**Hand-over after the visit to the vegetable growers' group**

They grow seedlings in beds and can no longer find people for hand weeding. They want a driverless, battery-driven robot that drives over the bed and burns the weeds with laser beams while it moves. We expect to build 40 a year, at a build cost of no more than 90,000 euros each.

**Field**
- The wheel tracks are 1,500 mm apart, centre to centre. A band 700 mm wide must be treated at 1 m/s.
- The bed top lies anywhere from 40 mm below the tracks to 60 mm above them.
- Leaves stand up to 300 mm above the tracks, on this bed and on the next.
- Slopes reach 8 degrees in soft soil, and the headlands are 5 m wide.
- It works in dust and rain. Electrical equipment is to be IP54.

**Energy**
- Four hours of work on a charge, at 51.2 V nominal and 4.6 kW on average.
- They have 58 V, 50 A chargers and want the robot full again in 10 hours.

**Transport and storage**
- It travels on their trailer: at most 4,200 mm long, 2,550 mm wide and 1,300 kg.
- The shed door lets 2,000 mm of height through, with everything left mounted.

**People**
- Pickers and walkers cross the field. The robot must stop before it reaches anyone, whichever way it is driving.
- The beams must be off before anyone comes within 2.5 m of the treated area.
- Laser safety is judged to IEC 60825-1, and the driverless machine to ISO 18497.

They did not give a weed count per square metre. They want to see results in their own beds first.

---

I start with mass, because every load depends on it. My opening figure of 1,000 kg is 150 kg low. The groups add up to 195 kg of frame, 4 x 112 of wheel corners, 220 of battery, 75 of laser heads and carrier, 50 of cooling, 70 of electronics and 92 of panels: 1,150 kg. I use that figure, and the data sheet carries it. On average each wheel carries 2.8 kN, the front ones somewhat more because of the battery, and each tyre is rated at 600 kg.

**Covering 700 mm of bed from a low machine**

A mirror that swings 7 degrees turns the beam by 14. Behind a 930 mm field lens that covers 930 x 0.244 = 227 mm each way. One head for the whole band would need 350 / 0.244 = 1,434 mm of focal length. Its spot would be half as wide again, with less than half the intensity, and with the optics 500 mm higher the antennas would pass the 2,000 mm limit. I take two heads side by side, 320 mm apart. Their fields overlap by 134 mm and span 774 mm.

A second pair follows, which doubles the energy on each weed. Four 120 W diode lasers at 1 m/s give 480 / 0.774 = 620 J per square metre at most.

Each head rides on two profile rails and a 12 x 4 ball screw, from 50 mm below its position for level ground to 70 above, to keep the focus on the bed. The moving part weighs about 10 kg, so it needs 100 N; the 100 W servo gives 450 N. The heads hang on a tube carrier on four captive mounts of 500 N/mm. With 75 kg on them that is 26 Hz in bounce, and I estimate 20 Hz for the lowest mode. The tyres' lugs beat at 28 x 0.55 = 15 Hz.

The optics bay sits in the middle, with the battery ahead and the cabinet and chillers behind. The length limit allows this row, and stacking them would cost height. Two glass panes close the bay below, and blowers sweep them.

**Turning on a 5 m headland**

Front steering with 40 degrees of lock on a 2,150 mm wheelbase puts the outer wheel on a 3.3 m radius, which is too wide. Skid steering turns on the spot, but dragging the tyres sideways takes about 0.6 x 11.3 kN x 1.075 m = 7.3 kN m, or 9.7 kN of thrust at half the track. That is over one and a half times my drives' peak. So all four wheels steer through 90 degrees each way and all four drive. The farthest scanner then sweeps a circle of 4.3 m.

*Steering.* Turning a standing tyre on concrete takes about 0.8 x 2.8 kN x 70 mm = 160 N m. A 400 W servo with a 40:1 gearbox and a 5:1 spur stage gives 230 N m, with a peak of 600. A gearmotor on top of the kingpin would reach over 1,010 mm and take the encoder's place. Beside it, the cover ends at 962 mm. At peak the teeth push with 600 / 0.135 / cos 20° = 4.7 kN, and the gearbox bearings take 6 kN. Pins stop the gear 5 degrees past the range.

*Drive.* An 8 degree slope needs 1.6 kN, and soft soil about 1.1. Four wheels at 230 N m on a 290 mm radius give 3.2 kN. The 1 kW servo stands upright on a right-angle 80:1 gearbox outside the tyre, where people can reach the brake release. The axle runs in its own pair of 32012 tapered rollers, so the gearbox carries no weight.

*Leg.* With a side force of 0.6 of the wheel load, the leg plate sees 1.7 kN x 290 mm + 2.8 kN x 115 mm = 815 N m. Across the hub bore and two bolt holes, 60 mm of the 25.4 mm plate remain: 815,000 / 6,450 = 126 MPa in S355. A bump of twice the load makes that 252, against a yield of 345. With the weight on two wheels the same bump gives 504, so the foot needs a wider or thicker plate unless a fuller calculation, with fatigue at the holes, clears it. At the kingpin, a peak wheel thrust of 1.55 kN and the side force of 1.7 make 2.3 kN, which puts 2.3 x 764 / 48 = 37 kN on the lower bearing; a 32012 carries over 100 kN standing.

The motor cable hangs free from tower to motor. It is 700 mm long, and full lock takes 630.

**What 40 a year and 90,000 euros allow**

Every 10,000 euros of mould costs 250 euros a robot in the first year, and the body would need many moulds. I fold the skin from 1.9 mm 5052 aluminium instead. In steel of that thickness the panels would weigh about 175 kg more, and the robot would pass 1,300 kg.

The frame is sawn box tube, MIG welded. Its axle beams, 101.6 mm square with a 4.8 mm wall, see about 2 kN m, or 35 MPa. Thin tubes cannot hold a thread, so they get rivet nuts after coating. Brackets and legs are cut from plate and flat bar. One steering deck, turned over, serves both hands. Bearing housings, kingpins and axles are turned and ground; the steering gear is hobbed from tempered 42CrMo4 and the pinion is case hardened. Gearmotors, lasers, galvanometers, lenses and safety devices are bought.

**Energy, heat and dust**

At full output the lasers draw 4 x 432 W, the chillers 800 W, the drives about 1.6 kW on soft level ground, and computer, lamps, fans, screen and sensors 0.5 kW. With converter losses that is about 4.7 kW. Four modules of 51.2 V and 100 Ah hold 20.5 kWh, and 90% of that lasts 3.9 hours.

Each laser sheds 312 W, so one 1 kW chiller serves two. A filter fan unit blows 1,100 m³ an hour into the body; chillers and air knives draw 900, so the rest leaks outward and keeps dust out. The power trunks run along one side rail and the signal trunks along the other.

**People near a robot that can drive any way**

Four laser scanners hang at the guards' ends, and two radars look out between the wheels. They watch all round, so the relay needs no steering angle. The inner fields reach 800 mm beyond guards and flanks. From 1 m/s the robot rolls 180 mm before the brakes bite and 185 more if only two of them hold, with 3.1 kN. The relay cuts the wheel drives' torque only as the brakes bite, so that no slope adds speed in between. The outer fields reach 3 m round the shroud; they cut the lasers and slow the robot to 0.15 m/s.

**Building and servicing it**

The welded frame takes floors, shroud and guards, then the four wheel corners, whose steering gearmotors are lowered in last, battery, cabinet, driver bulkheads and optics carrier. Walls, nose and tail follow, then steering covers, doors and roof. A steering gearmotor lifts out with only its cover off. For a battery change, the seam cover and the nose come off and the pack is hoisted out.

**Check against the brief**

- Track 1,500 mm: met. Band: met, 774 mm.
- Bed height: met on firm tracks, from 50 mm below them to 70 above. Where the tyres' 20 mm lugs sink in, a bed 60 above asks for 80, so the lifts need 10 mm more travel.
- Leaves of 300 mm: met over the treated bed by the shroud, which ends at 356 mm; the curtain it needs will drag through them, and that is to be tested. Missed over the next bed: the leg's foot hangs 192 mm above the track and the drive about 200, as far as 327 mm from the track's centre. That is the price of drives outside the wheels. I must ask the growers whether leaves stand that near; if so, the drives must move above 300 mm and turn the axles by chain, which leaves only the legs' feet and the chains low, close beside the tyres.
- 1 m/s: met, 33 rpm on a 580 mm tyre. Slope: met by calculation with all four wheels pulling, 3.2 kN against 2.7; not shown with two.
- Headland: met, 4.3 m, if its edge is open. A hedge or fence within 800 mm of the robot lies in the inner fields and would stop it. There it must crab to the next bed, which takes 3.64 + 0.8 = 4.44 m, and work that one tail first, without the nose's camera and lidar to steer by; that is to be tested.
- Length 3,642 mm over the safety edges, width 2,284 over the scanners, height 1,798 at the mast: met.
- Mass: 1,150 kg estimated, to be weighed.
- 51.2 V: met. Average of 4.6 kW and four hours: just missed by calculation at full laser output, with 4.7 kW and 3.9 hours; the real draw is to be tested. Hills will shorten the run further, so the pack needs a fifth module, which makes its box and the robot's front end about 165 mm longer.
- Recharge: met, 400 Ah / 50 A = 8 hours, or 10 with a fifth module.
- IP54: to be tested.
- Stopping for people: 365 mm on the level, about 690 down 10 degrees, inside the 800 mm field even with only two wheels loaded, if the person stands still. One who walks up at 1.6 m/s covers another 1.6 x 0.55 = 0.88 m on the level, so the outer field must have slowed the robot first. How soon it does has to be worked out, and the fields enlarged if that is too late; all to be tested. Beams off at 3 m: to be tested. Laser safety: missed. Light can escape below the shroud's edge, so the IEC 60825-1 assessment must settle that distance. The shroud needs a curtain of opaque strips, 356 + 40 = 396 mm long to reach the lowest bed. It hangs in the scanners' plane, so their fields must leave it out; their cover without a view under the body, its effect on the crop sensors beside it and how it treats seedlings have to be tested. Leaves of 300 mm could also lay its front strips back by up to 390 mm, and the front beams come within 710 - 537 = 173 mm of the shroud's end. On a bed worked tail first, the same holds for the rear strips and beams. How the strips stay clear of them has to be worked out. ISO 18497 is to be assessed.
- Weeds killed per square metre: to be tested.
- Build cost: not costed; a priced parts list must be held against the 90,000 euros before release. Folded skins, shared chillers, the reversible deck and bought drives serve it.

There is no suspension and no pivoting axle. On uneven ground the wheel loads will differ, and only tyres and frame twist even them out. That saves joints, but it stays open: with the weight on two diagonal wheels, the drives' rated thrust is 1.6 kN against the slope's 2.7. Unless their 3.1 kN peak proves to last the climb, one axle must pivot. Only two brakes hold then, too. At the drives' rated 230 N m they would give 1.6 kN, and an 8 degree slope takes all of that. So I order each brake for the drive's peak of 450 N m at the wheel, or 1.55 kN, and two hold 3.1 kN.

**What the model still lacks**

The model that follows has no curtain or higher drives yet. Nor has it the longer lift travel, the fifth module, or the stronger leg feet and pivoting axle that may prove necessary. The curtain holds up its release, and so do the drives if leaves stand that near. Crabbing needs no change to it, unless the trial tail first shows that the tail needs a camera too.

design.py (build123d, millimetres) builds the pieces and their assembly, and ends with product, the parts list, where each made piece names the folder of its shop programs. Part 1 of 6:

FILE: design.py
"""Autonomous laser weeding robot: four steered and driven wheels, four scanning laser heads, a faceted sheet-metal body.

z is up, the nose points to -y, and the origin lies on the ground between the wheels. The robot's left is +x.
Sizes come first, then the features that pieces share, the plan of assembly with its screws, the pieces, and the wiring.
"""
from collections import defaultdict, namedtuple
from math import acos, atan2, cos, degrees, pi, radians, sin, tan

from build123d import *


# ================================================================ sizes
# ---------------------------------------------------------------- stock and threads
SKIN, SKIN_R, CREASE_R = 1.9, 12, 60  # panels; bend radius of the large ones, and of the shallow crease along the side
THIN, SHEET, BEND_R = 1.52, 3.04, 4  # covers; floors and brackets; their bend radius
PLATE_5, PLATE_6, PLATE_8, PLATE_10, PLATE_13, PLATE_16, PLATE_25 = 4.76, 6.35, 7.94, 9.53, 12.7, 15.88, 25.4
SEAM, WELD_SEAM = 0.2, 0.03  # each side of a seam, and of one that is welded; the corners of boxes, lids and hoods are filled with sealant
LEAD_IN = 0.6  # chamfer of a bore that something fits
PITCH = {3: 0.5, 4: 0.7, 5: 0.8, 6: 1.0, 8: 1.25, 10: 1.5, 12: 1.75}
CLEARANCE = {3: 3.4, 4: 4.5, 5: 5.5, 6: 6.6, 8: 9, 10: 11, 12: 13.5}
TAP_DRILL = {3: 2.5, 4: 3.3, 5: 4.2, 6: 5, 8: 6.8, 10: 8.5, 12: 10.2}
RIVET_NUTS, RIVET_HEAD, RIVET_PLAIN = {5: (7, 12), 6: (9, 14)}, 0.5, 5  # hole and length; countersunk head; length without thread

# ---------------------------------------------------------------- wheels
TRACK, WHEELBASE, TYRE_D, TYRE_W = 1500, 2150, 580, 180
LUGS, LUG_H, LUG_W = 14, 20, 32  # on each shoulder
RIM_D, RIM_W, RIM_WALL, RIM_DISC, WHEEL_PCD = 254, 140, 3, 5, 110  # 10-inch rim, 4 x M12 on 110
AXLE_Y, AXLE_Z, KINGPIN_X = WHEELBASE / 2, TYRE_D / 2, 720
SCRUB = TRACK / 2 - KINGPIN_X

# ---------------------------------------------------------------- body
HALF, LEAN = 505, 8.5  # half width; above the frame the sides lean in
ROOF_Z, DECK_Z, BROW_Z, BELT_Z, LEDGE_Z, CREASE_Z, HIP_Z, SILL_Z = 1560, 1380, 930, 848, 826, 779, 655, 565
SILL_HALF, ROOF_LIP, ROOF_END, STEP_FOOT = 470, 30, 780, 880
WALL_TOP, TAPE_W, TAPE_T, DECK_FOAM, DECK_FOAM_W = 1546, 14, 1, 4, 8  # the roof's lips lap over the walls, tape covers the seams across the top, foam seals the deck's sides
SEAM_COVER_W, SEAM_FOAM, SEAM_GAP, SEAM_SCREWS = 50, 1.5, 1, (105, 315)  # a screwed strip seals the nose's seam, so that the nose comes off whole for a change of battery
DOORWAY_JAMB = 8  # of the wall, beside each post
# Creases round each end, from the top down: height, distance from the middle, half width of the flat between the bevels.
NOSE = [(ROOF_Z, 1400, 340), (BROW_Z, 1820, 372), (BELT_Z, 1820, 372)]
CHIN = [NOSE[-1], (LEDGE_Z, 1845, 382), (HIP_Z, 1815, 398), (SILL_Z, 1660, 400)]
TAIL = [(DECK_Z, 1345, 350), (BROW_Z, 1700, 390), (BELT_Z, 1700, 390)]
APRON = [TAIL[-1], (LEDGE_Z, 1722, 398), (HIP_Z, 1700, 408), (SILL_Z, 1632, 408)]
VISOR_Y, VISOR_HALF, VISOR_LOW, VISOR_HIGH, VISOR_ROOT = 1605, 226, 1332, 1412, 1462
BEZEL_W, BEZEL_H, LAMP_X = 436, 64, 128
STRIP_Z, STRIP_H, STRIP_T, STRIP_HALF = 877, 30, 5, 470
LIDAR_Z, SCREEN_Z = 745, 1165
TAIL_LAMP_X, TAIL_LAMP_Z, SOCKET_Y, SOCKET_Z, BUTTON_X, BUTTON_Z = 275, 740, 1380, 905, 250, 884
SIDE_STOP_Y, SIDE_STOP_Z, RADAR_Z, INLET_Z = 850, 858, 480, 1470  # a stop button by each wheel, a radar in each side of the shroud, the air inlet in the deck's step
# Units behind a window: its width and height, the depth of the case, how far the front stands out.
WINDOWS = {"Head lamp": (134, 42, 45, 6), "Stereo camera": (60, 32, 35, 5), "Lidar": (116, 58, 70, 5), "Screen": (500, 292, 40, 5), "Tail lamp": (150, 60, 35, 10),
           "Side radar": (90, 60, 25, 3), "Air inlet": (660, 140, 25, 5), "Service plug": (80, 64, 48, 18), "Door pull": (100, 36, 18, 2)}  # the screen's 21.5-inch panel shows 476 x 268
# Fittings with a threaded neck: thread, pitch, length.
NECKS = {"Crop sensor": (22, 1.5, 35), "Stop button": (22, 1.5, 40), "Key switch": (22, 1.5, 40), "Charge socket": (32, 1.5, 35), "Satellite dome": (16, 1.5, 18),
         "Radio mast": (16, 1.5, 18), "Door switch": (22, 1.5, 18), "Leg connector": (40, 1.5, 11), "Tower gland": (32, 1.5, 11), "Small tower gland": (25, 1.5, 11),
         "Pan gland": (16, 1.5, 10), "Latch housing": (22, 1.5, 18), "Battery vent": (22, 1.5, 11)}
INLET_FANS, INLET_FAN_W, INLET_FAN_T, INLET_FAN_PITCH = 4, 120, 38, 150  # behind the inlet's filter
EAR = 7  # from a window's edge to its screws
HATCHES = {"Tail": (560, 350, SKIN, 3), "Tower": (112, 100, THIN, 2)}  # the opening, the sheet, screws along each long side
HATCH_RIM, HATCH_GAP, HATCH_FOAM, TOWER_HATCH_Z = 18, 2, 3, 886  # the screws squeeze the foam by a third
DOME_D, DOMES, MAST_X, MAST_Y, MAST_D, MAST_H = 140, [(-990, ROOF_Z), (975, DECK_Z)], -350, 675, 48, 238
SHROUD_HALF, SHROUD_Y, SHROUD_Z, PROBE_X, PROBE_Z = 432, 710, 356, 247, 410
SLOT_L, SLOT_W, GROMMET = 90, 28, 2.5  # cable entries and the lip of their frames
ENTRY_Y, ENTRY_Z = 985, 826

# ---------------------------------------------------------------- doors and guards
DOOR = [(-1190, 1535), (-1370, 1235), (-650, 815), (1140, 935), (1345, 1095), (1290, 1335)]  # the rim (y, z), from the top front corner
DOOR_BEVELS, DOOR_DEPTH, DOOR_GAP = [95, 95, 95, 80, 65, 115], 108, 5  # how far each edge's bevel runs in
DOOR_SWING, DOORWAY, DOOR_SEAL_W, DOOR_SEAL_T = 70, 66, 12, 5.5  # the door's edge squeezes its seal by a third
SEAL_LEAD = [4, 4, 4, 4, 4, 0.8]  # how far the seal lies outside each edge; the hinges place the last
HINGES, HINGE_L, HINGE_AXIS, KNUCKLE_D, LEAF_T, LEAF_HOLE, HINGE_PITCH = (-560, 30, 620), 64, 7, 12, 3, 25, 40
LATCHES, LATCH_UP = [(1, 0.55), (2, 0.52)], 85  # door edge, place along it and up its bevel
PULL, PULL_UP = (4, 0.44), 62  # the same for the flush pull
CAM_DEPTH, CAM_L, CAM_W = 20, 30, 18
DOOR_SWITCH, SWITCH_IN = (2, 0.14), 42
KEEPER_W, KEEPER_FROM, KEEPER_LIP, KEEPER_CATCH, KEEPER_SCREWS = 50, 14, 22, 7, [(-15, 48), (15, 48)]
STRUT_SHANK, DOOR_LUG_L = 44, 230
STRUT_U, STRUT_FOOT, STRUT_TOP, EYE_T, HEADER_UP = -450, (-112, -20), (-420, 78), 10, 20  # along, up and out from the door's top edge
QUARTER, QUARTER_BEVEL, BOSS_D, BOSS_L = [(-1362, 1203), (-1490, 990), (-997, 990)], 30, 15.875, 25
QUARTER_BOSSES = [(-1358, 1130), (-1400, 1043), (-1190, 1043)]
GUARD_D, GUARD_WALL, GUARD_Z, GUARD_HALF, GUARD_R, GUARD_END_Z, GUARD_Y = 31.75, 3, 533, 1102, 100, 418, {-1: 1820, 1: 1700}
GUARD_ARM_X, GUARD_SCREWS, GUARD_SAG = 410, (595, 640), {(-1, -1): 95, (1, -1): 45}  # how far the front scanners' leads hang down
SENSOR_W, SENSOR_H, SENSOR_SCREW, SCAN_D, SCAN_H = 60, 52, 28, 52, 33  # a laser scanner hangs cornerwise from each end of a guard: its case and its optics hood
EDGE_H, EDGE_DEPTH = 25, 45  # the safety edge along each guard gives 30, and leads the chin by 37 and the apron by 40

# ---------------------------------------------------------------- frame
RAIL_W, RAIL_H, WALL, BEAM_WALL, HOOP_W, HOOP_T, HOOP_WALL, VENT_D = 50.8, 101.6, 3, 4.8, 50.8, 38.1, 2, 6  # the hoops carry only skin, doors and bulkheads
FRAME_TOP, FRAME_END, BAY_Y, ROW, POST_MITRE = 782, 1560, 740, 13, 25  # the hoops at BAY_Y bound the optics bay; ROW: screws beside a seam
RAIL_X, RAIL_Z, FRAME_LOW = HALF - SKIN - RAIL_W / 2, FRAME_TOP - RAIL_H / 2, FRAME_TOP - RAIL_H
RAIL_IN, END_Y, BAY_FACE, FLOOR_Z = RAIL_X - RAIL_W / 2, FRAME_END - RAIL_W / 2, BAY_Y - HOOP_W / 2, FRAME_TOP + SHEET
SHELL_GAP, BAFFLE_GAP, BAFFLE_SQUEEZE = 2, 4, 1.5  # nose and tail clear each end rail and the baffle by so much; foam fills both gaps
FLOOR_HALF, FLOOR_WINDOW, FLOOR_HOLE, PAN_Z, PAN_LIP = 460, 270, (432, 1492), 736, 20
PAN_GAP, LEDGE_W, LEDGE_ROW, PAN_SCREWS = 3, 32, 20, ((0, 280), (130, 390, 650))  # the optics pan clears the frame all round, and is screwed up against a ledge at these x and y
LEDGE_LOW, PAN_RIB_Y, PAN_RIB_W, PAN_RIB_H = PAN_Z + SKIN + HATCH_GAP, 57, 25, 30
TRAY_DROP, TRAY_HALF, TRAY_LIP, TRAY_POSTS = 110, 466, 30, [(400, AXLE_Y), (250, END_Y)]
HOOD_GROMMET, FLOOR_GROMMET, RADAR_HOLE_X = 14, 20, 345
PANE_HALF, PANE_FROM, PANE_TO, PANE_T, PANE_LAP, PANE_FRAME, GLAZING_T = 330, 110, 415, 4, 15, 42, 2  # the clear opening; how far glass and frame reach beyond it
KNIFE_Y, KNIFE_HALF, KNIFE_W, KNIFE_H = 496, 350, 68, 55
TOW_X, TOW_Z, TOW_W, TOW_HOLE = 300, 500, 80, 40
BULKHEAD_TOP, GATE, HOSE_HOLE = 1350, (230, 425, 800, 1000), (90, 1150)  # GATE: x from, to, z from, to

# ---------------------------------------------------------------- steering: x outward from the kingpin, y toward the robot's end
BOX_HALF, BOX_LOW, BOX_TOP, BOX_END = 157, 665, 810, 150
TOWER_HALF, TOWER_FROM, TOWER_TO, TOWER_TOP, GLAND_Y, GLAND_Z = 82, 84, 252, 962, 113, 840
SMALL_GLAND_Y, SMALL_GLAND_Z = 123, 886  # the steering motor's cable has its own gland
STEER_RANGE, MODULE, GEAR_TEETH, PINION_TEETH, BACKLASH = 90, 3, 90, 18, 0.15
STOP_D, STOP_R, STOP_ANGLE = 16, 116, 77  # a pin in the gear meets one of two in the deck, 5 degrees past the range
PINION_Y = MODULE * (GEAR_TEETH + PINION_TEETH) / 2
MOUNT_X, MOUNT_HALF, MOUNT_LOW, MOUNT_TOP, MOUNT_BOLT_Y, MOUNT_BOLT_Z = -140.3, 112, 694, 802, 75, (738, 786)
RIB_Y, RIB_TOE, DECK_LOW, DECK_PCD, GEARBOX_PCD, GEARBOX_PILOT = 95, 85, 706, 138, 100, 80
DECK_TOP, DECK_FROM = DECK_LOW + PLATE_13, MOUNT_X + PLATE_13
PAN_POSTS, PAN_DROP, PAN_BRIM, NIPPLE = [(132, 122), (132, -122), (-108, -132), (0, 228)], 45, 3, (-57, 122)
NOTCH_HALF, NOTCH_TOP, BEAM_FOAM = RAIL_H / 2 + 8, FRAME_TOP + 6, 3.5  # where the beam enters the cover
CROWN_TOP, CROWN_FROM, CROWN_W, CROWN_SCREWS, KINGPIN_PCD, CROWN_PILOT = 654, -75, 139.7, (-18, 18, 54, 90), 100, 40
LEG_IN, LEG_OUT, CHEEK_LOW, CHEEK_NOSE, CHEEK_UNDER, LEG_FOOT_R = 132, 180, 385, -100, 600, 98
LEG_FACE = LEG_IN + PLATE_25
# A bearing cartridge from the mouth of its housing: lip seal 70 x 95 x 10, two tapered rollers 32012, locknut KM12
SEAL_D, SEAL_W, BEARING_D, BEARING_OD, BEARING_W, BEARINGS, LOCKNUT_W, SPINDLE_END = 70, 10, 60, 95, 23, (12, 60), 11, 96
BEARING_GRIP, SHIM_T = 0.03, 1  # ground seats: m6 and N7; the shim is picked so that the gearbox's shaft bears no end load
BARREL_D, SHOULDER_D, FLANGE_T, LOCKNUT_Z = 114, 85, 14, BEARINGS[1] + BEARING_W
COLLAR_T, KINGPIN_COLLAR, GEAR_BORE, KINGPIN_MOUTH, KINGPIN_HOUSING_L, KINGPIN_FLANGE = 16, 125, 75, 38, 87, 160
AXLE_COLLAR, AXLE_MOUTH, AXLE_X, HUB_FLANGE, HUB_PCD, HUB_PILOT, AXLE_BORE, AXLE_KEYED = 136, 18, 10, 186, 160, 6, 48, 57.5
PINION_LOW, PINION_W, PINION_HUB, PINION_L = 668, 20, 44, 36
STEER_SHAFT, STEER_KEY, WHEEL_SHAFT, WHEEL_KEY = 22, (6, 6, 28), 40, (12, 8, 50)  # DIN 6885 keys
GEARBOX_W, GEARBOX_NOSE, GEARBOX_FLANGE = 90, 12, 20  # the steering gearbox's front bearing lies in its pilot, inside the deck
DIAMOND_D, DIAMOND_HOLE, DIAMOND_L, DIAMOND_LAND, DIAMOND_SHANK = 11.98, 12.03, 19, 3, (10, 15)  # a diamond pin clocks, and floats 0.1 each way along the radius
CAP_H, CAP_ROOM, CAP_BORE, CAP_PCD, CAP_LEAD_Z, ENCODER_D, ENCODER_PCD, BOARD_T = 25, 15, 86, 105, 11.5, 58, 48, 1.6
DRIVE_D, DRIVE_L, ANGLE_L, ANGLE_R, MOTOR_W, MOTOR_LOW, MOTOR_TOP, RELEASE_Z = 180, 66, 134, 86, 126, 385, 572, 437

# ---------------------------------------------------------------- laser heads: y outward from the carrier
FIELD_X, MIRROR_Z, MIRROR_Y, MIRROR_GAP, MIRROR_SWING, LIFT_RANGE, LEAD = 160, 1000, 310, 20, 7, (-50, 70), 4  # each field reaches 227 each way: they overlap, and end inside the shroud
LIFT_STOPS, LIFT_STOP_X, LIFT_STOP_D, LIFT_STOP_L = (LIFT_RANGE[0] - 6, LIFT_RANGE[1] + 6), 45, 12, 50
MOUNT_D, MOUNT_H, CARRIER_X, CARRIER_Y, CARRIER_L, UPRIGHT_X, CARRIER_TOP = 25, 25, 464, 300, 680, 350, 1274
CARRIER_LOW, MOUNT_STUD, TRAY_STUD = FRAME_TOP + MOUNT_H, 18, 12
LIFT_HALF, LIFT_LOW, LIFT_TOP, LIFT_FACE = 100, 810, 1280, HOOP_W / 2 + PLATE_10
GUIDE_X, GUIDE_LOW, GUIDE_L, GUIDE_PITCH, GUIDE_H, SLIDER_L, SLIDER_HOLES = 70, 885, 280, 60, 30, 77, (32, 36)  # size 20 profile rail
CARRIAGE_Y, CARRIAGE_LOW, CARRIAGE_TOP = LIFT_FACE + GUIDE_H, 940, 1090
CARRIAGE_Z, CARRIAGE_FACE = (CARRIAGE_LOW + CARRIAGE_TOP) / 2, CARRIAGE_Y + PLATE_13
SCREW_Y, SCREW_LOW, JOURNAL_L, SCREW_END_L, NUT_D, NUT_BRACKET_T = LIFT_FACE + 22, 1030, 39, 15, 22, 25.4  # 12 x 4 ball screw, its end turned for a BK10
SUPPORT_Z, SUPPORT_L, SUPPORT_CAP, SUPPORT_HOLES, SUPPORT_SEAT = 1208, 25, 5, (46, 13), 27.5  # BK10 support: four counterbored holes for M6
LIFT_SHAFT_L, COUPLING_L, COUPLING_SCREW = 25, 30, 6  # 40-frame servo, shaft 8 x 25; each shaft enters the coupling by 12
NUT_BRACKET_HALF, MOTOR_PLATE_HALF, MOTOR_PLATE_L, LIFT_PILOT, LIFT_PCD = 30, 36, 57.15, 30, 46  # 2 1/4 inch flat bar
LASER_W, LASER_L, LASER_H, LASER_Y = 72.8, 165, 151.5, 90
BLOCK_FROM, BLOCK_TO, BLOCK_LOW, BLOCK_TOP, GALVO_D, SPACER_PILOT = 275, 360, 975, 1045, 22, 20
GALVO_PIN_R, GALVO_EAR_T = 18, 4
POCKET_W, POCKET_FROM, POCKET_TO, POCKET_TOP, POCKET_R = 52, 291, 330, 1018, 8
LENS_THREAD, RING_D, RING_H, RING_FLOOR, LENS_D, LENS_L, LENS_NOSE = 85, 95, 24, 6, 104, 38, 8  # M85 x 1 field lens
WINDOW_THREAD, WINDOW_D, WINDOW_T, APERTURE, WINDOW_RING_D, WINDOW_RING_H = 100, 96, 2, 88, 107, 20  # the beam needs 86 in the field's corners
SQUEEZED, KNURL_L = 0.88, 12  # a window gasket of 1 as fitted
DRIVER_Y, HOOD_TO, HOOD_LOW, HOOD_TOP, GALVO_LEAD_Z = 172, 396, 1016, 1088, 1058
CAMERA_X, CAMERA_Y, CAMERA_Z = 108, 140, 962  # both lenses lie 170 behind the mirror; what the pane reflects comes back within 153 of it, at full lift
CAMERA_W, CAMERA_L, CAMERA_H, CAMERA_BASE = 44, 100, 32, 64
LED_X, LED_Y, LED_L, LED_PLUGS, PROBE_HOLE_Y = 200, (-560, 0, 560), 340, (14, 34), 610

# ---------------------------------------------------------------- battery, cabinet, cooling
PACK_HALF, PACK_FROM, PACK_TO, PACK_H, LID_LIP, RUNNER_H = 318, -1570, -770, 365, 34, 25.4
LID_GAP, LID_PLAY, GASKET_T, GASKET_W = 4, 1, 6, 12  # the box's edge squeezes the foam by a third; a lid clears its box on each side
HOIST_Y, HOIST_Z, HOIST_EYE, HOIST_PITCH, HOIST_OFFSET = -1215, FLOOR_Z + PACK_H - 16, 28, 70, 25  # the lifting eyes lie about the pack's centre of mass, all ahead of the front hoop
MODULE_W, MODULE_L, MODULE_H, MODULE_PITCH, MODULE_FIRST, POLE_X = 556, 160, 296, 165, -1480, 200
BAR_HALF, POLE_COVER_T, POLE_COVER_H, SERVICE_Y, SERVICE_Z = 15, 1.5, 22, -843, 1080
CABINET_HALF, CABINET_FROM, CABINET_TO, CABINET_H, CABINET_SLOT_X, SIDE_SLOT_Y, SLOT_Z = 350, 780, 1035, 200, 282, 940, 950
CABINET_LOW = FLOOR_Z + MOUNT_H
CHILLER_X, CHILLER_Y, CHILLER_W, CHILLER_L, CHILLER_H = 190, 1295, 280, 320, 300
FAN_W, FAN_T, FAN_HOLE, FAN_SCREWS, FAN_X, FAN_Z = 130, 55, 100, 105, {"Cabinet fan": -150, "Cabinet filter": 220}, 910
LUG_T, LUG_L, LUG_D, LUG_Z = 3, 40, 17, 8.7  # of a cable lug
JUNCTION_X, JUNCTION_Z = 345, 1250
LAMP_BOARD_W, LAMP_BOARD_L, LAMP_BOARD_HOLE, STANDOFF_H = 70, 100, 5, 10
LAMP_TERMINALS = [(12, 40), (-14, 40), (12, -40), (-12, -40)]  # supply, control, left lamps, right lamps
# Boxed units: width, length, height, columns and rows of sockets, their diameter.
UNITS = {"Motor driver": (100, 150, 55, 1, 4, 20), "Laser supply": (100, 190, 60, 1, 5, 18), "Bus block": (70, 190, 45, 2, 5, 20), "Signal hub": (90, 220, 35, 3, 7, 14),
         "End junction": (54, 150, 30, 2, 4, 13), "Safety junction": (54, 150, 30, 2, 7, 13), "Scanner driver": (80, 76, 26, 1, 4, 10), "Battery disconnect": (110, 300, 45, 1, 8, 20),
         "Computer": (170, 190, 80, 1, 5, 16), "Control supply": (80, 190, 60, 1, 4, 14), "Safety relay": (64, 160, 85, 2, 6, 13), "Stop receiver": (60, 100, 30, 1, 2, 12),
         "Tilt switch": (60, 100, 30, 1, 1, 12), "Contactor": (58, 48, 70, 2, 2, 17), "Precharge unit": (40, 40, 40, 1, 3, 8), "Fuse block": (80, 160, 50, 2, 5, 20)}
UNIT_EAR, PLUG_H = 8, 12


# ================================================================ shared features
X, Y, Z = Vector(1, 0, 0), Vector(0, 1, 0), Vector(0, 0, 1)
BOTH = (1, -1)
CUT = Mode.SUBTRACT


def at(origin, z=Z, x=None):
    """A place with its z, and its x if that matters."""
    z = Vector(z).normalized()
    near = Y if abs(z.X) > 0.9 else X
    return Location(Plane(Vector(origin), near - z * z.dot(near) if x is None else Vector(x), z))


def point(place, *p):
    """Where a point of a place lies."""
    return (place * Location(Vector(*p))).position


def way_of(place, way):
    return point(place, way) - place.position


def outline(corners):
    """A face through corners (x, y) or (x, y, radius)."""
    face = Face(Wire.make_polygon([(c[0], c[1], 0) for c in corners]))
    for x, y, radius in (c for c in corners if len(c) == 3):
        face = face.fillet_2d(radius, [face.vertices().sort_by_distance((x, y, 0))[0]])
    return face if face.normal_at().Z > 0 else -face


def oblong(x0, x1, y0, y1, radius):
    return outline([(x0, y0, radius), (x1, y0, radius), (x1, y1, radius), (x0, y1, radius)])


def chamfered(profile):
    """The points (diameter, z) of a turned profile whose corners are (diameter, z) or (diameter, z, chamfer)."""
    corners = [Vector(c[0] / 2, c[1]) for c in profile]
    points = []
    for k, c in enumerate(profile):
        points += [corners[k] + (corners[n % len(corners)] - corners[k]).normalized() * c[2] for n in (k - 1, k + 1)] if len(c) == 3 else [corners[k]]
    return [(2 * p.X, p.Y) for p in points]


def half_section(profile):
    return Face(Wire.make_polygon([(d / 2, 0, z) for d, z in chamfered(profile)]))


def ring(bore, d, low, high, edge=0):
    """The half section of a plain ring or disc."""
    edge = [edge] if edge else []
    return half_section([(bore, low), (d, low, *edge), (d, high, *edge), (bore, high)])


def block(x0, x1, y0, y1, z0, z1, radius=0, mode=Mode.ADD):
    face = oblong(x0, x1, y0, y1, radius) if radius else outline([(x0, y0), (x1, y0), (x1, y1), (x0, y1)])
    extrude(Pos(0, 0, z0) * face, z1 - z0, Z, mode=mode)


def rod(d, start, way, length, mode=Mode.ADD):
    add(Solid.make_cylinder(d / 2, length, Plane(Vector(start), z_dir=way)), mode=mode)


def bore_seat(d, mouth, way, length, both=False):
    """Cuts a bore that something fits, with a lead-in at its mouth, or at both ends."""
    far = [(d, length - LEAD_IN), (d + 2 * LEAD_IN, length)] if both else [(d, length)]
    add(at(mouth, way) * Solid.revolve(half_section([(0, 0), (d + 2 * LEAD_IN, 0), (d, LEAD_IN), *far, (0, length)]), 360, Axis.Z), mode=CUT)


def hexagon(flats, low, high, mode=Mode.ADD):
    extrude(Pos(0, 0, low) * outline([(flats / 2 / cos(pi / 6) * cos(k * pi / 3), flats / 2 / cos(pi / 6) * sin(k * pi / 3)) for k in range(6)]), high - low, Z, mode=mode)


def pierce(place, face, depth=SKIN):
    """Cuts a window through the sheet behind a place."""
    extrude(place * Pos(0, 0, 0.5) * face, depth + 1, -way_of(place, Z), mode=CUT)


def disc(d):
    return Face(Wire.make_circle(d / 2))


def slot(length, width):
    half, r = (length - width) / 2, width / 2
    ends = [Edge.make_three_point_arc((s * half, -s * r), (s * (half + r), 0), (s * half, s * r)) for s in BOTH]
    return Face(Wire([ends[0], Edge.make_line((half, r), (-half, r)), ends[1], Edge.make_line((-half, -r), (half, -r))]))


Tube = namedtuple("Tube", "w h wall length start end", defaults=(0, 0))  # start, end: mitres


def box_tube(tube):
    """A length of box section along z, with its mitres."""
    w, h, wall = tube.w / 2, tube.h / 2, tube.wall
    extrude(Pos(0, 0, -w) * Face(oblong(-w, w, -h, h, 2 * wall).outer_wire(), [oblong(wall - w, w - wall, wall - h, h - wall, wall).outer_wire()]), tube.length + 2 * w, Z)
    split(bisect_by=Plane((0, 0, 0), z_dir=(-tan(radians(tube.start)), 0, 1)), keep=Keep.TOP)
    split(bisect_by=Plane((0, 0, tube.length), z_dir=(-tan(radians(tube.end)), 0, 1)), keep=Keep.BOTTOM)


def gear_face(teeth):
    """The outline of a spur gear of 20 degrees with a tooth on +x."""
    pitch, pressure = MODULE * teeth / 2, radians(20)
    base, tip, root = pitch * cos(pressure), pitch + MODULE, pitch - 1.25 * MODULE
    involute = lambda angle: tan(angle) - angle
    half = lambda r: (pi * MODULE / 2 - BACKLASH) / (2 * pitch) + involute(pressure) - involute(acos(min(base / r, 1)))
    polar = lambda r, angle: (r * cos(angle), r * sin(angle))
    low = max(base, root)
    radii, edges = [low + (tip - low) * (k / 5) ** 1.5 for k in range(6)], []
    for k in range(teeth):
        a, step = 2 * pi * k / teeth, 2 * pi / teeth
        for s in BOTH:
            edges.append(Edge.make_spline([polar(r, a + s * half(r)) for r in radii]))
            edges += [Edge.make_line(polar(root, a + s * half(low)), polar(low, a + s * half(low)))] if low > root else []
        edges += [Edge.make_three_point_arc(*(polar(tip, a + s * half(tip)) for s in (-1, 0, 1))),
                  Edge.make_three_point_arc(polar(root, a + half(low)), polar(root, a + step / 2), polar(root, a + step - half(low)))]
    return Face(Wire(edges))


def shifted(corners, normal, amounts):
    """A flat outline with each edge moved inward by its amount."""
    ways = [(b - a).normalized() for a, b in zip(corners, corners[1:] + corners[:1])]
    moved = []
    for k, corner in enumerate(corners):
        before, after = normal.cross(ways[k - 1]), normal.cross(ways[k])
        turn = before.dot(after)
        moved.append(corner + (before * (amounts[k - 1] - turn * amounts[k]) + after * (amounts[k] - turn * amounts[k - 1])) / (1 - turn * turn))
    return moved


def facing_out(corners, inside):
    """A facet's corners, anticlockwise from outside, and its normal."""
    corners = [Vector(c) for c in corners]
    normal = sum(((a - corners[0]).cross(b - corners[0]) for a, b in zip(corners[1:], corners[2:])), Vector()).normalized()
    return (corners, normal) if normal.dot(corners[0] - Vector(inside)) > 0 else (corners[::-1], -normal)


def shared_edge(a, b, corners):
    """The edge of an outline that runs along a to b, if there is one."""
    way, length = (b - a).normalized(), (b - a).length
    for k, (p, q) in enumerate(zip(corners, corners[1:] + corners[:1])):
        low, high = sorted(((p - a).dot(way), (q - a).dot(way)))
        if max((p - a).cross(way).length, (q - a).cross(way).length) < 0.01 and min(high, length) - max(low, 0) > 1:
            return k


def fold(facets, t, r, inside, beside=(), welded=(), on=None):
    """A folded sheet, given by the outside corners of its facets. Each facet is a flange of the first one before it
    that it touches. Where other facets meet, or those of a panel beside it, a seam stays open; those of a panel welded to it touch; rims end on the plane on.
    r is the inside radius, or a list of one for each flange."""
    every = [facing_out(f, inside) for f in [*facets, *beside, *welded]]
    meets = [{j: k for k, (a, b) in enumerate(zip(c, c[1:] + c[:1])) for j, (other, _) in enumerate(every)
              if j != i and shared_edge(a, b, other) is not None} for i, (c, _) in enumerate(every[:len(facets)])]
    parents = [None, *(min(m) for m in meets[1:])]
    radii = [None, *(r if isinstance(r, list) else [r] * len(facets))]
    turns, cut = {}, []
    for i, (corners, normal) in enumerate(every[:len(facets)]):
        back = [0] * len(corners)
        for k, (a, b) in enumerate(zip(corners, corners[1:] + corners[:1])):
            if on and max(abs(on.to_local_coords(p).Z) for p in (a, b)) < 0.01:
                back[k] = t * max(normal.dot(on.z_dir), 0) / normal.cross(on.z_dir).length
        for j, k in meets[i].items():
            way = (corners[(k + 1) % len(corners)] - corners[k]).normalized()
            turn = turns[i, j] = atan2(normal.cross(every[j][1]).dot(way), normal.dot(every[j][1]))
            bent = j == parents[i] or j < len(facets) and parents[j] == i
            back[k] = max(back[k], ((radii[max(i, j)] if bent else 0) + t * (turn > 0)) * tan(abs(turn) / 2) + (0 if bent else SEAM if j < len(facets) + len(beside) else WELD_SEAM))
        cut.append(shifted(corners, normal, back))
    solids, bends, relief = [], {}, 1.5 * t  # a notch where creases meet
    for j, i in list(enumerate(parents))[1:]:
        k, m = meets[i][j], meets[j][i]
        a, b, c, d = cut[i][k], cut[i][(k + 1) % len(cut[i])], cut[j][m], cut[j][(m + 1) % len(cut[j])]
        way, normal, turn = (b - a).normalized(), every[i][1], turns[i, j]
        cornered = [any(n < len(facets) and e == (k + step) % len(cut[i]) for n, e in meets[i].items())
                    or any(n < len(facets) and e == (m - step) % len(cut[j]) for n, e in meets[j].items()) for step in (-1, 1)]
        p = a + way * (max((d - a).dot(way), 0) + relief * cornered[0])
        q = b - way * (max((b - c).dot(way), 0) + relief * cornered[1])
        bends[i, k], bends[j, m] = (p, q), (c + way * (q - c).dot(way), c + way * (p - c).dot(way))
        centre = p - normal * (radii[j] + t if turn > 0 else -radii[j])
        solids.append(Solid.revolve(Face(Wire.make_polygon([p, q, q - normal * t, p - normal * t])), abs(degrees(turn)), Axis(centre, way if turn > 0 else -way)))
    for i, corners in enumerate(cut):
        outline = []
        for k, corner in enumerate(corners):
            before, after = bends.get((i, (k - 1) % len(corners)), (corner, corner))[1], bends.get((i, k), (corner, corner))[0]
            if before == after:
                outline.append(corner)
                continue
            clip = max((before - corner).length, (after - corner).length, relief)
            outline += [before if (i, (k - 1) % len(corners)) in bends else corner + (corners[k - 1] - corner).normalized() * clip,
                        after if (i, k) in bends else corner + (corners[(k + 1) % len(corners)] - corner).normalized() * clip]
        solids.append(Solid.extrude(Face(Wire.make_polygon(outline)), -every[i][1] * t))
    return solids[0].fuse(*solids[1:]).clean()


def tray(rim, bevels, depth, low=0):
    """The facets of a pan that lies bottom up: its face, then a bevel down to each edge of the rim."""
    rim = [Vector(x, y, low) for x, y in rim]
    face = [p + Vector(0, 0, depth - low) for p in shifted(rim, Vector(0, 0, 1), bevels)]
    return [face, *([rim[k - 1], rim[k], face[k], face[k - 1]] for k in [*range(1, len(rim)), 0])]


def pan(x0, x1, y0, y1, height, walls="nesw", z=0):
    """The facets of a floor with walls to the north, east, south and west."""
    corners = [Vector(x1, y1, z), Vector(x0, y1, z), Vector(x0, y0, z), Vector(x1, y0, z)]
    edges = {name: (corners[k], corners[(k + 1) % 4]) for k, name in enumerate("nwse")}
    return [corners, *([a, b, b + Z * height, a + Z * height] for a, b in (edges[name] for name in walls))]


def strip(points, y0, y1):
    """The facets of a section through points (x, z)."""
    return [[(a[0], y0, a[1]), (a[0], y1, a[1]), (b[0], y1, b[1]), (b[0], y0, b[1])] for a, b in zip(points, points[1:])]


# ================================================================ the skin
MIDDLE = (0, 0, 1000)


def side_x(z):
    """Half the body's width at a height."""
    return HALF - max(z - CREASE_Z, 0) * tan(radians(LEAN))


def uphill(z):
    """How far up the leaning side a height lies."""
    return (z - CREASE_Z) / cos(radians(LEAN))


SIDE = {s: at((s * HALF, 0, CREASE_Z), (s * cos(radians(LEAN)), 0, sin(radians(LEAN))), (0, s, 0)) for s in BOTH}


def crease(ring, end, half):
    """The corners of one crease of the nose (end -1) or tail (1), on each side: of the flat, of the bevel, at the axle."""
    z, y, flat = ring
    return {s: [Vector(s * flat, end * y, z), Vector(s * half, end * (y - half + flat), z), Vector(s * half, end * AXLE_Y, z)] for s in BOTH}


def tier(high, low):
    """The flat and the two bevels between two creases."""
    return [[high[1][0], high[-1][0], low[-1][0], low[1][0]], *([high[s][0], high[s][1], low[s][1], low[s][0]] for s in BOTH)]


def hood_facets(rings, end):
    top, brow, belt = (crease(ring, end, side_x(ring[0])) for ring in rings)
    sides = [[top[s][2], top[s][1], brow[s][1], belt[s][1], belt[s][2]] for s in BOTH]
    return [*tier(top, brow), *sides, top[1][::-1] + top[-1], *tier(brow, belt)]


def chin_facets(rings, end):
    belt, ledge, hip, sill = (crease(ring, end, half) for ring, half in zip(rings, (side_x(BELT_Z), HALF, HALF, SILL_HALF)))
    past_beam = Y * end * (RAIL_H / 2 + 3)
    notch = {s: Vector(s * HALF, end * AXLE_Y, FRAME_TOP + 3) for s in BOTH}
    sides = [[ledge[s][2], ledge[s][1], hip[s][1], hip[s][2] + past_beam, notch[s] + past_beam, notch[s]] for s in BOTH]
    return [*tier(ledge, hip), *sides, *tier(belt, ledge), *tier(hip, sill), *([belt[s][2], belt[s][1], ledge[s][1], ledge[s][2]] for s in BOTH),
            *([hip[s][2] + past_beam, hip[s][1], sill[s][1], sill[s][2] + past_beam] for s in BOTH)]


def across(*stations, out=0):
    """Facets from side to side through stations (y, z)."""
    return [[(s * (side_x(z) + out), y, z) for s, (y, z) in ((1, a), (-1, a), (-1, b), (1, b))] for a, b in zip(stations, stations[1:])]


def roof_facets():
    lap, end = SKIN / cos(radians(LEAN)), BAY_Y - SEAM
    lips = [[(s * (side_x(z) + lap), y, z) for y, z in ((-AXLE_Y, ROOF_Z), (end, ROOF_Z), (end, ROOF_Z - ROOF_LIP), (-AXLE_Y, ROOF_Z - ROOF_LIP))] for s in BOTH]
    return [*across((-AXLE_Y, ROOF_Z), (end, ROOF_Z), out=lap), *lips]


DECK_LINE = [(AXLE_Y, DECK_Z), (STEP_FOOT, DECK_Z), (ROOF_END, ROOF_Z), (BAY_Y, ROOF_Z)]


def wall_facets(s):
    reach = AXLE_Y - RAIL_H / 2 - 3
    foot = [(reach, CREASE_Z), (reach, FRAME_TOP + 8), (AXLE_Y, FRAME_TOP + 8)]
    upper = [*((-y, z) for y, z in foot[::-1]), *foot, *DECK_LINE, (BAY_Y, WALL_TOP), (-AXLE_Y, WALL_TOP)]
    skirt = [(HALF, CREASE_Z), (HALF, HIP_Z), (SILL_HALF, SILL_Z)]
    return [[(s * side_x(z), y, z) for y, z in upper],
            *([(s * x, e * reach, z) for e, (x, z) in ((1, a), (-1, a), (-1, b), (1, b))] for a, b in zip(skirt, skirt[1:]))]


def on_flat(high, low, end, z, x=0):
    """A place on the flat between two creases, its z outward and its y uphill."""
    (z0, y0, _), (z1, y1, _) = high, low
    return at((x, end * (y0 + (y1 - y0) * (z0 - z) / (z0 - z1)), z), (0, end * (z0 - z1), y1 - y0), (-end, 0, 0))


def visor_facets():
    front = [(VISOR_HALF, -VISOR_Y, VISOR_HIGH), (-VISOR_HALF, -VISOR_Y, VISOR_HIGH), (-VISOR_HALF, -VISOR_Y, VISOR_LOW), (VISOR_HALF, -VISOR_Y, VISOR_LOW)]
    root = [on_flat(*NOSE[:2], -1, z, p[0]).position for p, z in zip(front, (VISOR_ROOT, VISOR_ROOT, VISOR_LOW, VISOR_LOW))]
    return [front, *([front[k - 1], front[k], root[k], root[k - 1]] for k in range(4))]


DOOR_RIM = [(y, uphill(z)) for y, z in DOOR]
QUARTER_RIM = [(y, uphill(z)) for y, z in QUARTER]
VISOR_FRONT = at((0, -VISOR_Y, (VISOR_LOW + VISOR_HIGH) / 2), -Y, X)
EDGE_SLOPE = atan2(DOOR_RIM[0][1] - DOOR_RIM[-1][1], DOOR_RIM[-1][0] - DOOR_RIM[0][0])
EDGE_UP = DOOR_RIM[0][1] + DOOR_RIM[0][0] * tan(EDGE_SLOPE)


def on_side(s, y, z):
    """A place on the outside of a leaning side."""
    return SIDE[s] * Pos(s * y, uphill(z))


def on_edge(s, origin, z=Z, x=X):
    """A place by a door's top edge, given along it to the rear, up the side, and outward."""
    origin, z, x = (Vector(s * v.X, v.Y, v.Z) for v in map(Vector, (origin, z, x)))
    return SIDE[s] * Pos(0, EDGE_UP) * Rot(0, 0, -s * degrees(EDGE_SLOPE)) * at(origin, z, x)


def on_rim(s, edge, share):
    """A place on the wall under a door's rim, its y pointing in under the door."""
    a, b = (Vector(s * y, up) for y, up in DOOR_RIM[edge:edge + 2])
    return SIDE[s] * at(a + (b - a) * share, Z, (b - a) * s)


def bevel_angle(edge):
    return degrees(atan2(DOOR_DEPTH - DOOR_GAP, DOOR_BEVELS[edge]))


LATCH_BEVEL = Pos(0, 0, DOOR_GAP) * Rot(bevel_angle(LATCHES[0][0]), 0, 0)
HINGE_BEVEL = Pos(0, 0, DOOR_GAP) * Rot(0, 0, 180) * Rot(bevel_angle(-1), 0, 0)


def on_pull(s):
    return on_rim(s, *PULL) * Pos(0, 0, DOOR_GAP) * Rot(bevel_angle(PULL[0]), 0, 0) * Pos(0, PULL_UP)


def strut_length(swing):
    hinge = Vector(HINGE_AXIS, HINGE_AXIS)
    return (hinge + (Vector(STRUT_TOP) - hinge).rotate(Axis.Z, -swing) - Vector(STRUT_FOOT)).length


STRUT_STROKE = strut_length(DOOR_SWING) - strut_length(0)


# ================================================================ the plan of assembly
PLACES = defaultdict(list)  # piece: where its copies lie
HOLES = defaultdict(list)  # piece: the holes that its screws and pins ask for
DRILLED = defaultdict(list)  # piece: those holes as they came out, for the shop and for the threads of bought units
BODY, FASTENERS, COATED, JOINS, ORDER = {}, {}, {}, [], []
Want = namedtuple("Want", "seat way d reach kind")  # kind: clear, tap, ream, blind (reamed) or rivet
Bore = namedtuple("Bore", "mouth way d depth kind thread through")
CAP, BUTTON, HEX, GRUB = ("Cap screw", "ISO4762"), ("Button screw", "ISO7380"), ("Hex bolt", "ISO4017"), ("Set screw", "ISO4026")


def place_of(copy):
    piece, _, number = copy.rpartition("-")
    return PLACES[piece][int(number) - 1]


def seats(points, out=Z, on=Location()):
    return [on * at(p, out) for p in points]


def circle(d, count, z=0, start=0, centre=(0, 0)):
    return [(centre[0] + d / 2 * cos(radians(start + 360 * k / count)), centre[1] + d / 2 * sin(radians(start + 360 * k / count)), z) for k in range(count)]


class Bench:
    """Pieces that are put together in one frame, step by step. Each screw leaves its holes in the pieces that it passes."""

    def __init__(self, frame=Location(), body="frame", name=None):
        self.frame, self.body, self.name, self.steps = frame, body, name, [] if name else ORDER

    def aside(self, name, frame=Location(), body=None):
        return Bench(self.frame * frame, body or self.body, name)

    def lay(self, piece, place=Location(), body=None, **joins):
        PLACES[piece].append(self.frame * place)
        copy = f"{piece}-{len(PLACES[piece])}"
        BODY[copy] = body or self.body
        JOINS.extend([copy, other, how] for how, others in joins.items() for other in ([others] if isinstance(others, str) else others))
        return copy

    def step(self, copies, way, travel):
        if isinstance(way, list):
            self.steps.append({"put": copies, "path": [tuple(way_of(self.frame, move)) for move in way]})
        else:
            self.steps.append({"put": copies, "from": tuple(way_of(self.frame, way).normalized()), "travel": travel})

    def put(self, piece, place=Location(), way=Z, travel=900, body=None, **joins):
        copy = self.lay(piece, place, body, **joins)
        self.step([copy], way, travel)
        return copy

    def fit(self, group, way=Z, travel=900):
        self.steps.append({"group": group.name, "steps": group.steps})
        self.step(["@" + group.name], way, travel)

    def hole(self, copy, seat, d, reach, kind="clear"):
        own = place_of(copy).inverse() * self.frame * seat
        HOLES[copy.rpartition("-")[0]].append(Want(own.position, way_of(own, -Z), d, reach, kind))

    def each(self, piece, places, travel, body=None, back=False, **joins):
        """Small pieces, each from along its own z; those that come from one side go in one step."""
        batches = defaultdict(list)
        for place in places:
            batches[tuple(round(v, 6) for v in way_of(place, -Z if back else Z))].append(self.lay(piece, place, body, **joins))
        for way, copies in batches.items():
            self.step(copies, Vector(way), travel)
        return [copy for copies in batches.values() for copy in copies]

    def screw(self, kind, d, length, where, *copies, nut=None, rivet=None, tapped=True, sunk=0):
        """Screws through copies into the last of them, or into lock nuts or rivet nuts that far behind their heads.
        Those without a lock nut go in with medium threadlocker, which is not drawn"""
        piece = f"{kind[0]} M{d}x{length}"
        FASTENERS[piece] = (kind[1], d, length)
        for seat in where:
            for copy in copies[:-1] if rivet else copies:
                last = copy == copies[-1] and tapped and not nut
                self.hole(copy, seat * Pos(0, 0, 5 * (kind == GRUB)), d if last else CLEARANCE[d], nut or length + 5 * (kind == GRUB), "tap" if last else "clear")
        if rivet:
            self.rivet_nuts(copies[-1], d, [seat * Pos(0, 0, -rivet) for seat in where])
        self.each(piece, where, length + 6 + sunk, BODY[copies[-1]])
        if nut:
            self.each(f"Lock nut M{d}", [seat * at((0, 0, -nut), -Z) for seat in where], length, BODY[copies[-1]])

    def coated(self, *copies):
        """Marks the step after which these copies take their rivet nuts."""
        COATED.update(dict.fromkeys(copies, (self.steps, self.steps[-1], {})))

    def rivet_nuts(self, copy, d, where):
        """Flush rivet nuts in a wall that is too thin to tap."""
        steps, ready, batches = COATED[copy]
        for seat in where:
            self.hole(copy, seat, RIVET_NUTS[d][0], WALL + 2, "rivet")
            way = tuple(round(v, 6) for v in way_of(self.frame * seat, Z))
            face = (copy, way)
            if face not in batches:
                batches[face] = {"put": [], "from": way, "travel": 20}
                steps.insert(steps.index(ready) + 1, batches[face])
            batches[face]["put"].append(self.lay(f"Rivet nut M{d}", seat, BODY[copy], crimp=copy))

    def clinch(self, copy, where, behind):
        """M5 clinch nuts in the back of a sheet, that far behind the heads of their screws."""
        for seat in where:
            self.hole(copy, seat, 6.4, behind)
        self.each("Clinch nut", [seat * at((0, 0, -behind), -Z) for seat in where], 10, press=copy)

    def through_panel(self, piece, place, panel, t, d, nut, travel=150):
        """A unit whose threaded neck passes a panel, with a nut behind."""
        self.hole(panel, place, d + 0.5, t)
        copy = self.put(piece, place, way_of(place, Z), travel, BODY[panel])
        self.each(nut, [place * at((0, 0, -t), -Z)], 60, BODY[panel])
        return copy

    def grommet(self, piece, place, panel, d, t):
        self.hole(panel, place, d, t)
        self.put(piece, place, way_of(place, Z), 20, BODY[panel], snap=panel)

    def pins(self, d, length, where, copy, blind=False):
        """Dowels pressed into reamed holes; where their outer ends lie."""
        for seat in where:
            self.hole(copy, seat, d - 0.03, length, "blind" if blind else "ream")
        return self.each(f"Dowel {d}x{length}", [seat * Pos(0, 0, -length) for seat in where], length + 10, BODY[copy], press=copy)

    def behind_window(self, piece, place, t, *panels):
        """A unit that looks through a window from behind, screwed from outside."""
        w, h = WINDOWS[piece][:2]
        copy = self.put(piece, place * Pos(0, 0, -SKIN), way_of(place, -Z), 120)
        rows = [0] if h < 100 else [s * (h / 2 - 30) for s in BOTH]
        self.screw(BUTTON, 4, 10, seats([(s * (w / 2 + EAR), y, t - SKIN) for s in BOTH for y in rows], on=place), *panels, copy)
        return copy

    def hatch(self, name, place, panel, travel, *units):
        """A screwed hatch on a foam gasket, with the units that look through it."""
        w, h, t, count = HATCHES[name]
        where = seats([((w + HATCH_RIM) * (k / (count - 1) - 0.5), s * (h + HATCH_RIM) / 2, HATCH_GAP + t) for k in range(count) for s in BOTH], on=place)
        self.clinch(panel, where, HATCH_GAP + 2 * t)
        cover = self.aside(f"{name.lower()} hatch {len(PLACES[name + ' hatch']) + 1}", place * Pos(0, 0, HATCH_GAP))
        plate = cover.put(name + " hatch")
        foam = cover.put(name + " gasket", Pos(0, 0, -HATCH_FOAM), -Z, 20, glue=plate)
        fitted = [cover.behind_window(unit, Pos(0, 0, t), t, plate) for unit in units]
        self.fit(cover, way_of(place, Z), travel)
        self.screw(BUTTON, 5, 10, where, plate, foam, tapped=False)
        return fitted

    def unit(self, piece, place, base, length=8, nut=None):
        """A boxed unit, screwed down by its ears."""
        w, l = UNITS[piece][:2]
        copy = self.put(piece, place, way_of(place, Z), 250, BODY[base])
        ears = [(x, s * (l / 2 + UNIT_EAR), SHEET) for s in BOTH for x in ([0] if w < 100 else [s * (w / 2 - 15)])]
        self.screw(BUTTON, 4, length, seats(ears, on=place), copy, base, nut=nut)
        return copy


def drill(part, piece):
    """The holes of a piece's screws and pins: clearance, countersunk for a rivet nut, tapped or reamed through, or blind with the drill's point."""
    bores, tools = {}, []
    for seat, way, d, reach, kind in HOLES[piece]:
        hits = sorted({round((p - seat).dot(way), 4) for p, _ in part.part.find_intersection_points(Axis(seat - way, way))})
        spans = [(a, b) for a, b in zip(hits[::2], hits[1::2]) if b > 0.01 and a < reach - 0.01]
        if not spans:
            continue
        mouth, depth, thread = seat + way * spans[0][0], spans[-1][1] - spans[0][0], None
        if kind == "tap":
            thread = round(reach - spans[0][0] + 1.5 * PITCH[d] + 0.1, 1)
            thread = thread if thread + 2 * PITCH[d] + 0.3 * d + 1.5 < depth else None
        blind = reach - spans[0][0] + 1.5 if kind == "blind" else thread and thread + 2 * PITCH[d]
        middle = mouth + way * (thread or blind or depth) / 2
        bores.setdefault(tuple(round(v + 0.013, 1) for v in middle), Bore(mouth, way, d, blind or depth, "ream" if kind == "blind" else kind, thread, not blind))
    for bore in bores.values():
        core = TAP_DRILL.get(bore.d, bore.d)
        sink = [(bore.d + 2 * RIVET_HEAD + 0.6, -0.3), (bore.d, RIVET_HEAD)] if bore.kind == "rivet" else [(bore.d, -0.3)]
        profile = ([(0, -0.3), *sink, (bore.d, bore.depth + 0.6), (0, bore.depth + 0.6)] if bore.through else
                   [(0, -0.3), (bore.d, -0.3), *[(bore.d, bore.thread), (core, bore.thread)] * bool(bore.thread), (core, bore.depth), (0, bore.depth + core / 2 / tan(radians(59)))])
        tools.append(at(bore.mouth, bore.way) * Solid.revolve(half_section(profile), 360, Axis.Z))
    DRILLED[piece] = list(bores.values())
    if tools:
        add(tools, mode=CUT)


ENDS = {-1: "front", 1: "rear"}
SIDES = {1: "left", -1: "right"}
TURNED = {1: Location(), -1: Rot(0, 0, 180)}
CORNERS = [(s, e) for e in ENDS for s in SIDES]
main = Bench()
the = {}  # copies that later steps, joints and cables refer to

# ---------------------------------------------------------------- frame: MIG fillet and flare welds, in a jig
POST_BACK = (SKIN + HOOP_T / 2) / cos(radians(LEAN))
BEAM_HALF = KINGPIN_X + MOUNT_X - PLATE_13
HOOPS = {-AXLE_Y: ("Front post", "Roof bow", ROOF_Z), -BAY_Y: ("Middle post", "Roof bow", ROOF_Z), BAY_Y: ("Middle post", "Roof bow", ROOF_Z), AXLE_Y: ("Rear post", "Deck bow", DECK_Z)}


def post_tube(top):
    return Tube(HOOP_T, HOOP_W, HOOP_WALL, round(uphill(top) - uphill(FRAME_TOP) - HOOP_T / 2 * tan(radians(POST_MITRE))), -LEAN, -POST_MITRE)


def bow_tube(top):
    return Tube(HOOP_T, HOOP_W, HOOP_WALL, 2 * (side_x(top - SKIN - HOOP_T / 2) - (SKIN + HOOP_T) / cos(radians(LEAN))), LEAN, -LEAN)


TUBES = {"Axle beam": Tube(RAIL_H, RAIL_H, BEAM_WALL, 2 * BEAM_HALF), "Side rail": Tube(RAIL_W, RAIL_H, WALL, WHEELBASE - RAIL_H),
         "End rail": Tube(RAIL_W, RAIL_H, WALL, FRAME_END - AXLE_Y - RAIL_H / 2),
         "Cross member": Tube(RAIL_W, RAIL_H, WALL, 2 * RAIL_IN), "End member": Tube(RAIL_W, RAIL_H, WALL, 2 * (RAIL_IN - SHELL_GAP)),
         "Front post": post_tube(ROOF_Z), "Middle post": post_tube(ROOF_Z), "Rear post": post_tube(DECK_Z), "Roof bow": bow_tube(ROOF_Z), "Deck bow": bow_tube(DECK_Z),
         "Door header": Tube(HOOP_W, HOOP_T, WALL, 2 * BAY_FACE / cos(EDGE_SLOPE), -degrees(EDGE_SLOPE), -degrees(EDGE_SLOPE)),
         "Battery runner": Tube(HOOP_T, RUNNER_H, WALL, PACK_TO - PACK_FROM - 130),
         "Carrier bar": Tube(HOOP_T, HOOP_T, WALL, CARRIER_L), "Carrier sill": Tube(HOOP_W, HOOP_T, WALL, 2 * CARRIER_X - HOOP_T),
         "Carrier upright": Tube(HOOP_T, HOOP_W, WALL, CARRIER_TOP - CARRIER_LOW - 2 * HOOP_T), "Carrier head": Tube(HOOP_W, HOOP_T, WALL, 2 * UPRIGHT_X + HOOP_T + 20)}


def corner_frame(s, e):
    """On the ground below the kingpin, x outward; y points to the robot's end where s * e is 1."""
    return Pos(s * KINGPIN_X, e * AXLE_Y) * TURNED[s]

def weld_frame():
    for e in ENDS:
        the["beam", e] = main.put("Axle beam", TURNED[e] * at((-BEAM_HALF, AXLE_Y, RAIL_Z), X, Y))
    for s in SIDES:
        the["rail", s] = main.put("Side rail", TURNED[s] * at((RAIL_X, RAIL_H / 2 - AXLE_Y, RAIL_Z), Y, X), weld=[the["beam", e] for e in ENDS])
    for s, e in CORNERS:
        the["rail", s, e] = main.put("End rail", at((s * (RAIL_X - SHELL_GAP), e * (AXLE_Y + RAIL_H / 2), RAIL_Z), Y * e, X * s), weld=the["beam", e])
        the["mount", s, e] = main.put("Beam plate", corner_frame(s, e) * at((MOUNT_X - PLATE_13, 0, 0), X, Y), X * s, weld=the["beam", e])
    for e in ENDS:
        the["cross", e] = main.put("Cross member", TURNED[e] * at((-RAIL_IN, BAY_Y, RAIL_Z), X, Y), weld=[the["rail", s] for s in SIDES])
        the["end", e] = main.put("End member", TURNED[e] * at((SHELL_GAP - RAIL_IN, END_Y, RAIL_Z), X, Y), weld=[the["rail", s, e] for s in SIDES])
    for k in BOTH:  # stitch welded from above, with sealant between the stitches
        the["side ledge", k] = main.put("Side ledge", TURNED[k] * Pos(RAIL_IN, 0, LEDGE_LOW), weld=the["rail", k])
    for k in BOTH:
        the["end ledge", k] = main.put("End ledge", TURNED[k] * Pos(0, BAY_FACE, LEDGE_LOW), weld=the["cross", k])
    for s, e in CORNERS:
        the["lug", s, e] = main.put("Guard lug", at((s * (GUARD_ARM_X - PLATE_8 / 2) - PLATE_8 / 2, e * END_Y, 0), X, Y), -Z, 200, weld=the["end", e])
        main.put("Tow eye", at((s * TOW_X - PLATE_13 / 2, e * AXLE_Y, TOW_Z), X, Y), -Z, 200, weld=the["beam", e])
    for y, (post, bow, top) in HOOPS.items():
        for s in SIDES:
            the["post", s, y] = main.put(post, at((s * (side_x(FRAME_TOP) - POST_BACK), y, FRAME_TOP), way_of(SIDE[s], Y), way_of(SIDE[s], Z)),
                                         weld=the["rail", s] if abs(y) == BAY_Y else the["beam", 1 if y > 0 else -1])
            main.hole(the["post", s, y], on_side(s, y, FRAME_TOP + 16) * at((0, 0, -SKIN - HOOP_T), -Z), VENT_D, HOOP_WALL)  # vents and drains the post
        the["bow", y] = main.put(bow, at((-TUBES[bow].length / 2, y, top - SKIN - HOOP_T / 2), X, Z), [Y * (80 if y > 0 else -80), Z * 600], weld=[the["post", s, y] for s in SIDES])
    for s in SIDES:
        start = -(BAY_FACE + HEADER_UP * sin(EDGE_SLOPE)) / cos(EDGE_SLOPE)
        the["header", s] = main.put("Door header", on_edge(s, (start, HEADER_UP, -SKIN - HOOP_T / 2), X, Y), X * s, 400, weld=[the["post", s, e * BAY_Y] for e in ENDS])
        the["strut lug", s] = main.put("Strut lug", on_edge(s, (STRUT_U - (EYE_T + PLATE_6) / 2, *STRUT_FOOT), X * s, Y) * Pos(0, 0, -PLATE_6 / 2), X * s, 400, weld=the["header", s])
    main.coated(*BODY)


RADAR_WINDOW = at((SHROUD_HALF, 0, RADAR_Z), X, Y)


def pane_outline(beyond, radius):
    return oblong(-PANE_HALF - beyond, PANE_HALF + beyond, PANE_FROM - beyond, PANE_TO + beyond, radius)


def glaze(tray, sheet, e):
    """A pane shuts the optics bay off from the smoke, and comes out downward in its frame; a sheet of filtered air sweeps its underside."""
    window = tray.aside(ENDS[e] + " pane", TURNED[e] * Pos(0, 0, PAN_Z))
    frame = window.put("Pane frame", Pos(0, 0, -SHEET))
    tape = window.put("Glazing tape", Location(), Z, 20, glue=frame)
    window.put("Optics pane", Pos(0, 0, GLAZING_T), Z, 20, glue=tape)
    rim = PANE_FRAME - 11
    where = seats([(x, y, PAN_Z - SHEET) for x in (-PANE_HALF, -PANE_HALF / 3, PANE_HALF / 3, PANE_HALF) for y in (PANE_FROM - rim, PANE_TO + rim)], -Z, TURNED[e])
    tray.clinch(sheet, where, SHEET + SKIN)
    tray.fit(window, -Z, 60)
    tray.screw(BUTTON, 5, 10, where, frame, tapped=False)
    place = TURNED[e] * Pos(0, KNIFE_Y, PAN_Z)
    the["air knife", e] = tray.put("Air knife", place, -Z, 100)
    tray.screw(BUTTON, 4, 10, seats([(k * (KNIFE_HALF - 15), 0, SKIN) for k in BOTH], on=place), sheet, the["air knife", e])
    tray.hole(sheet, place * Pos(0, 0, SKIN), 14, SKIN)
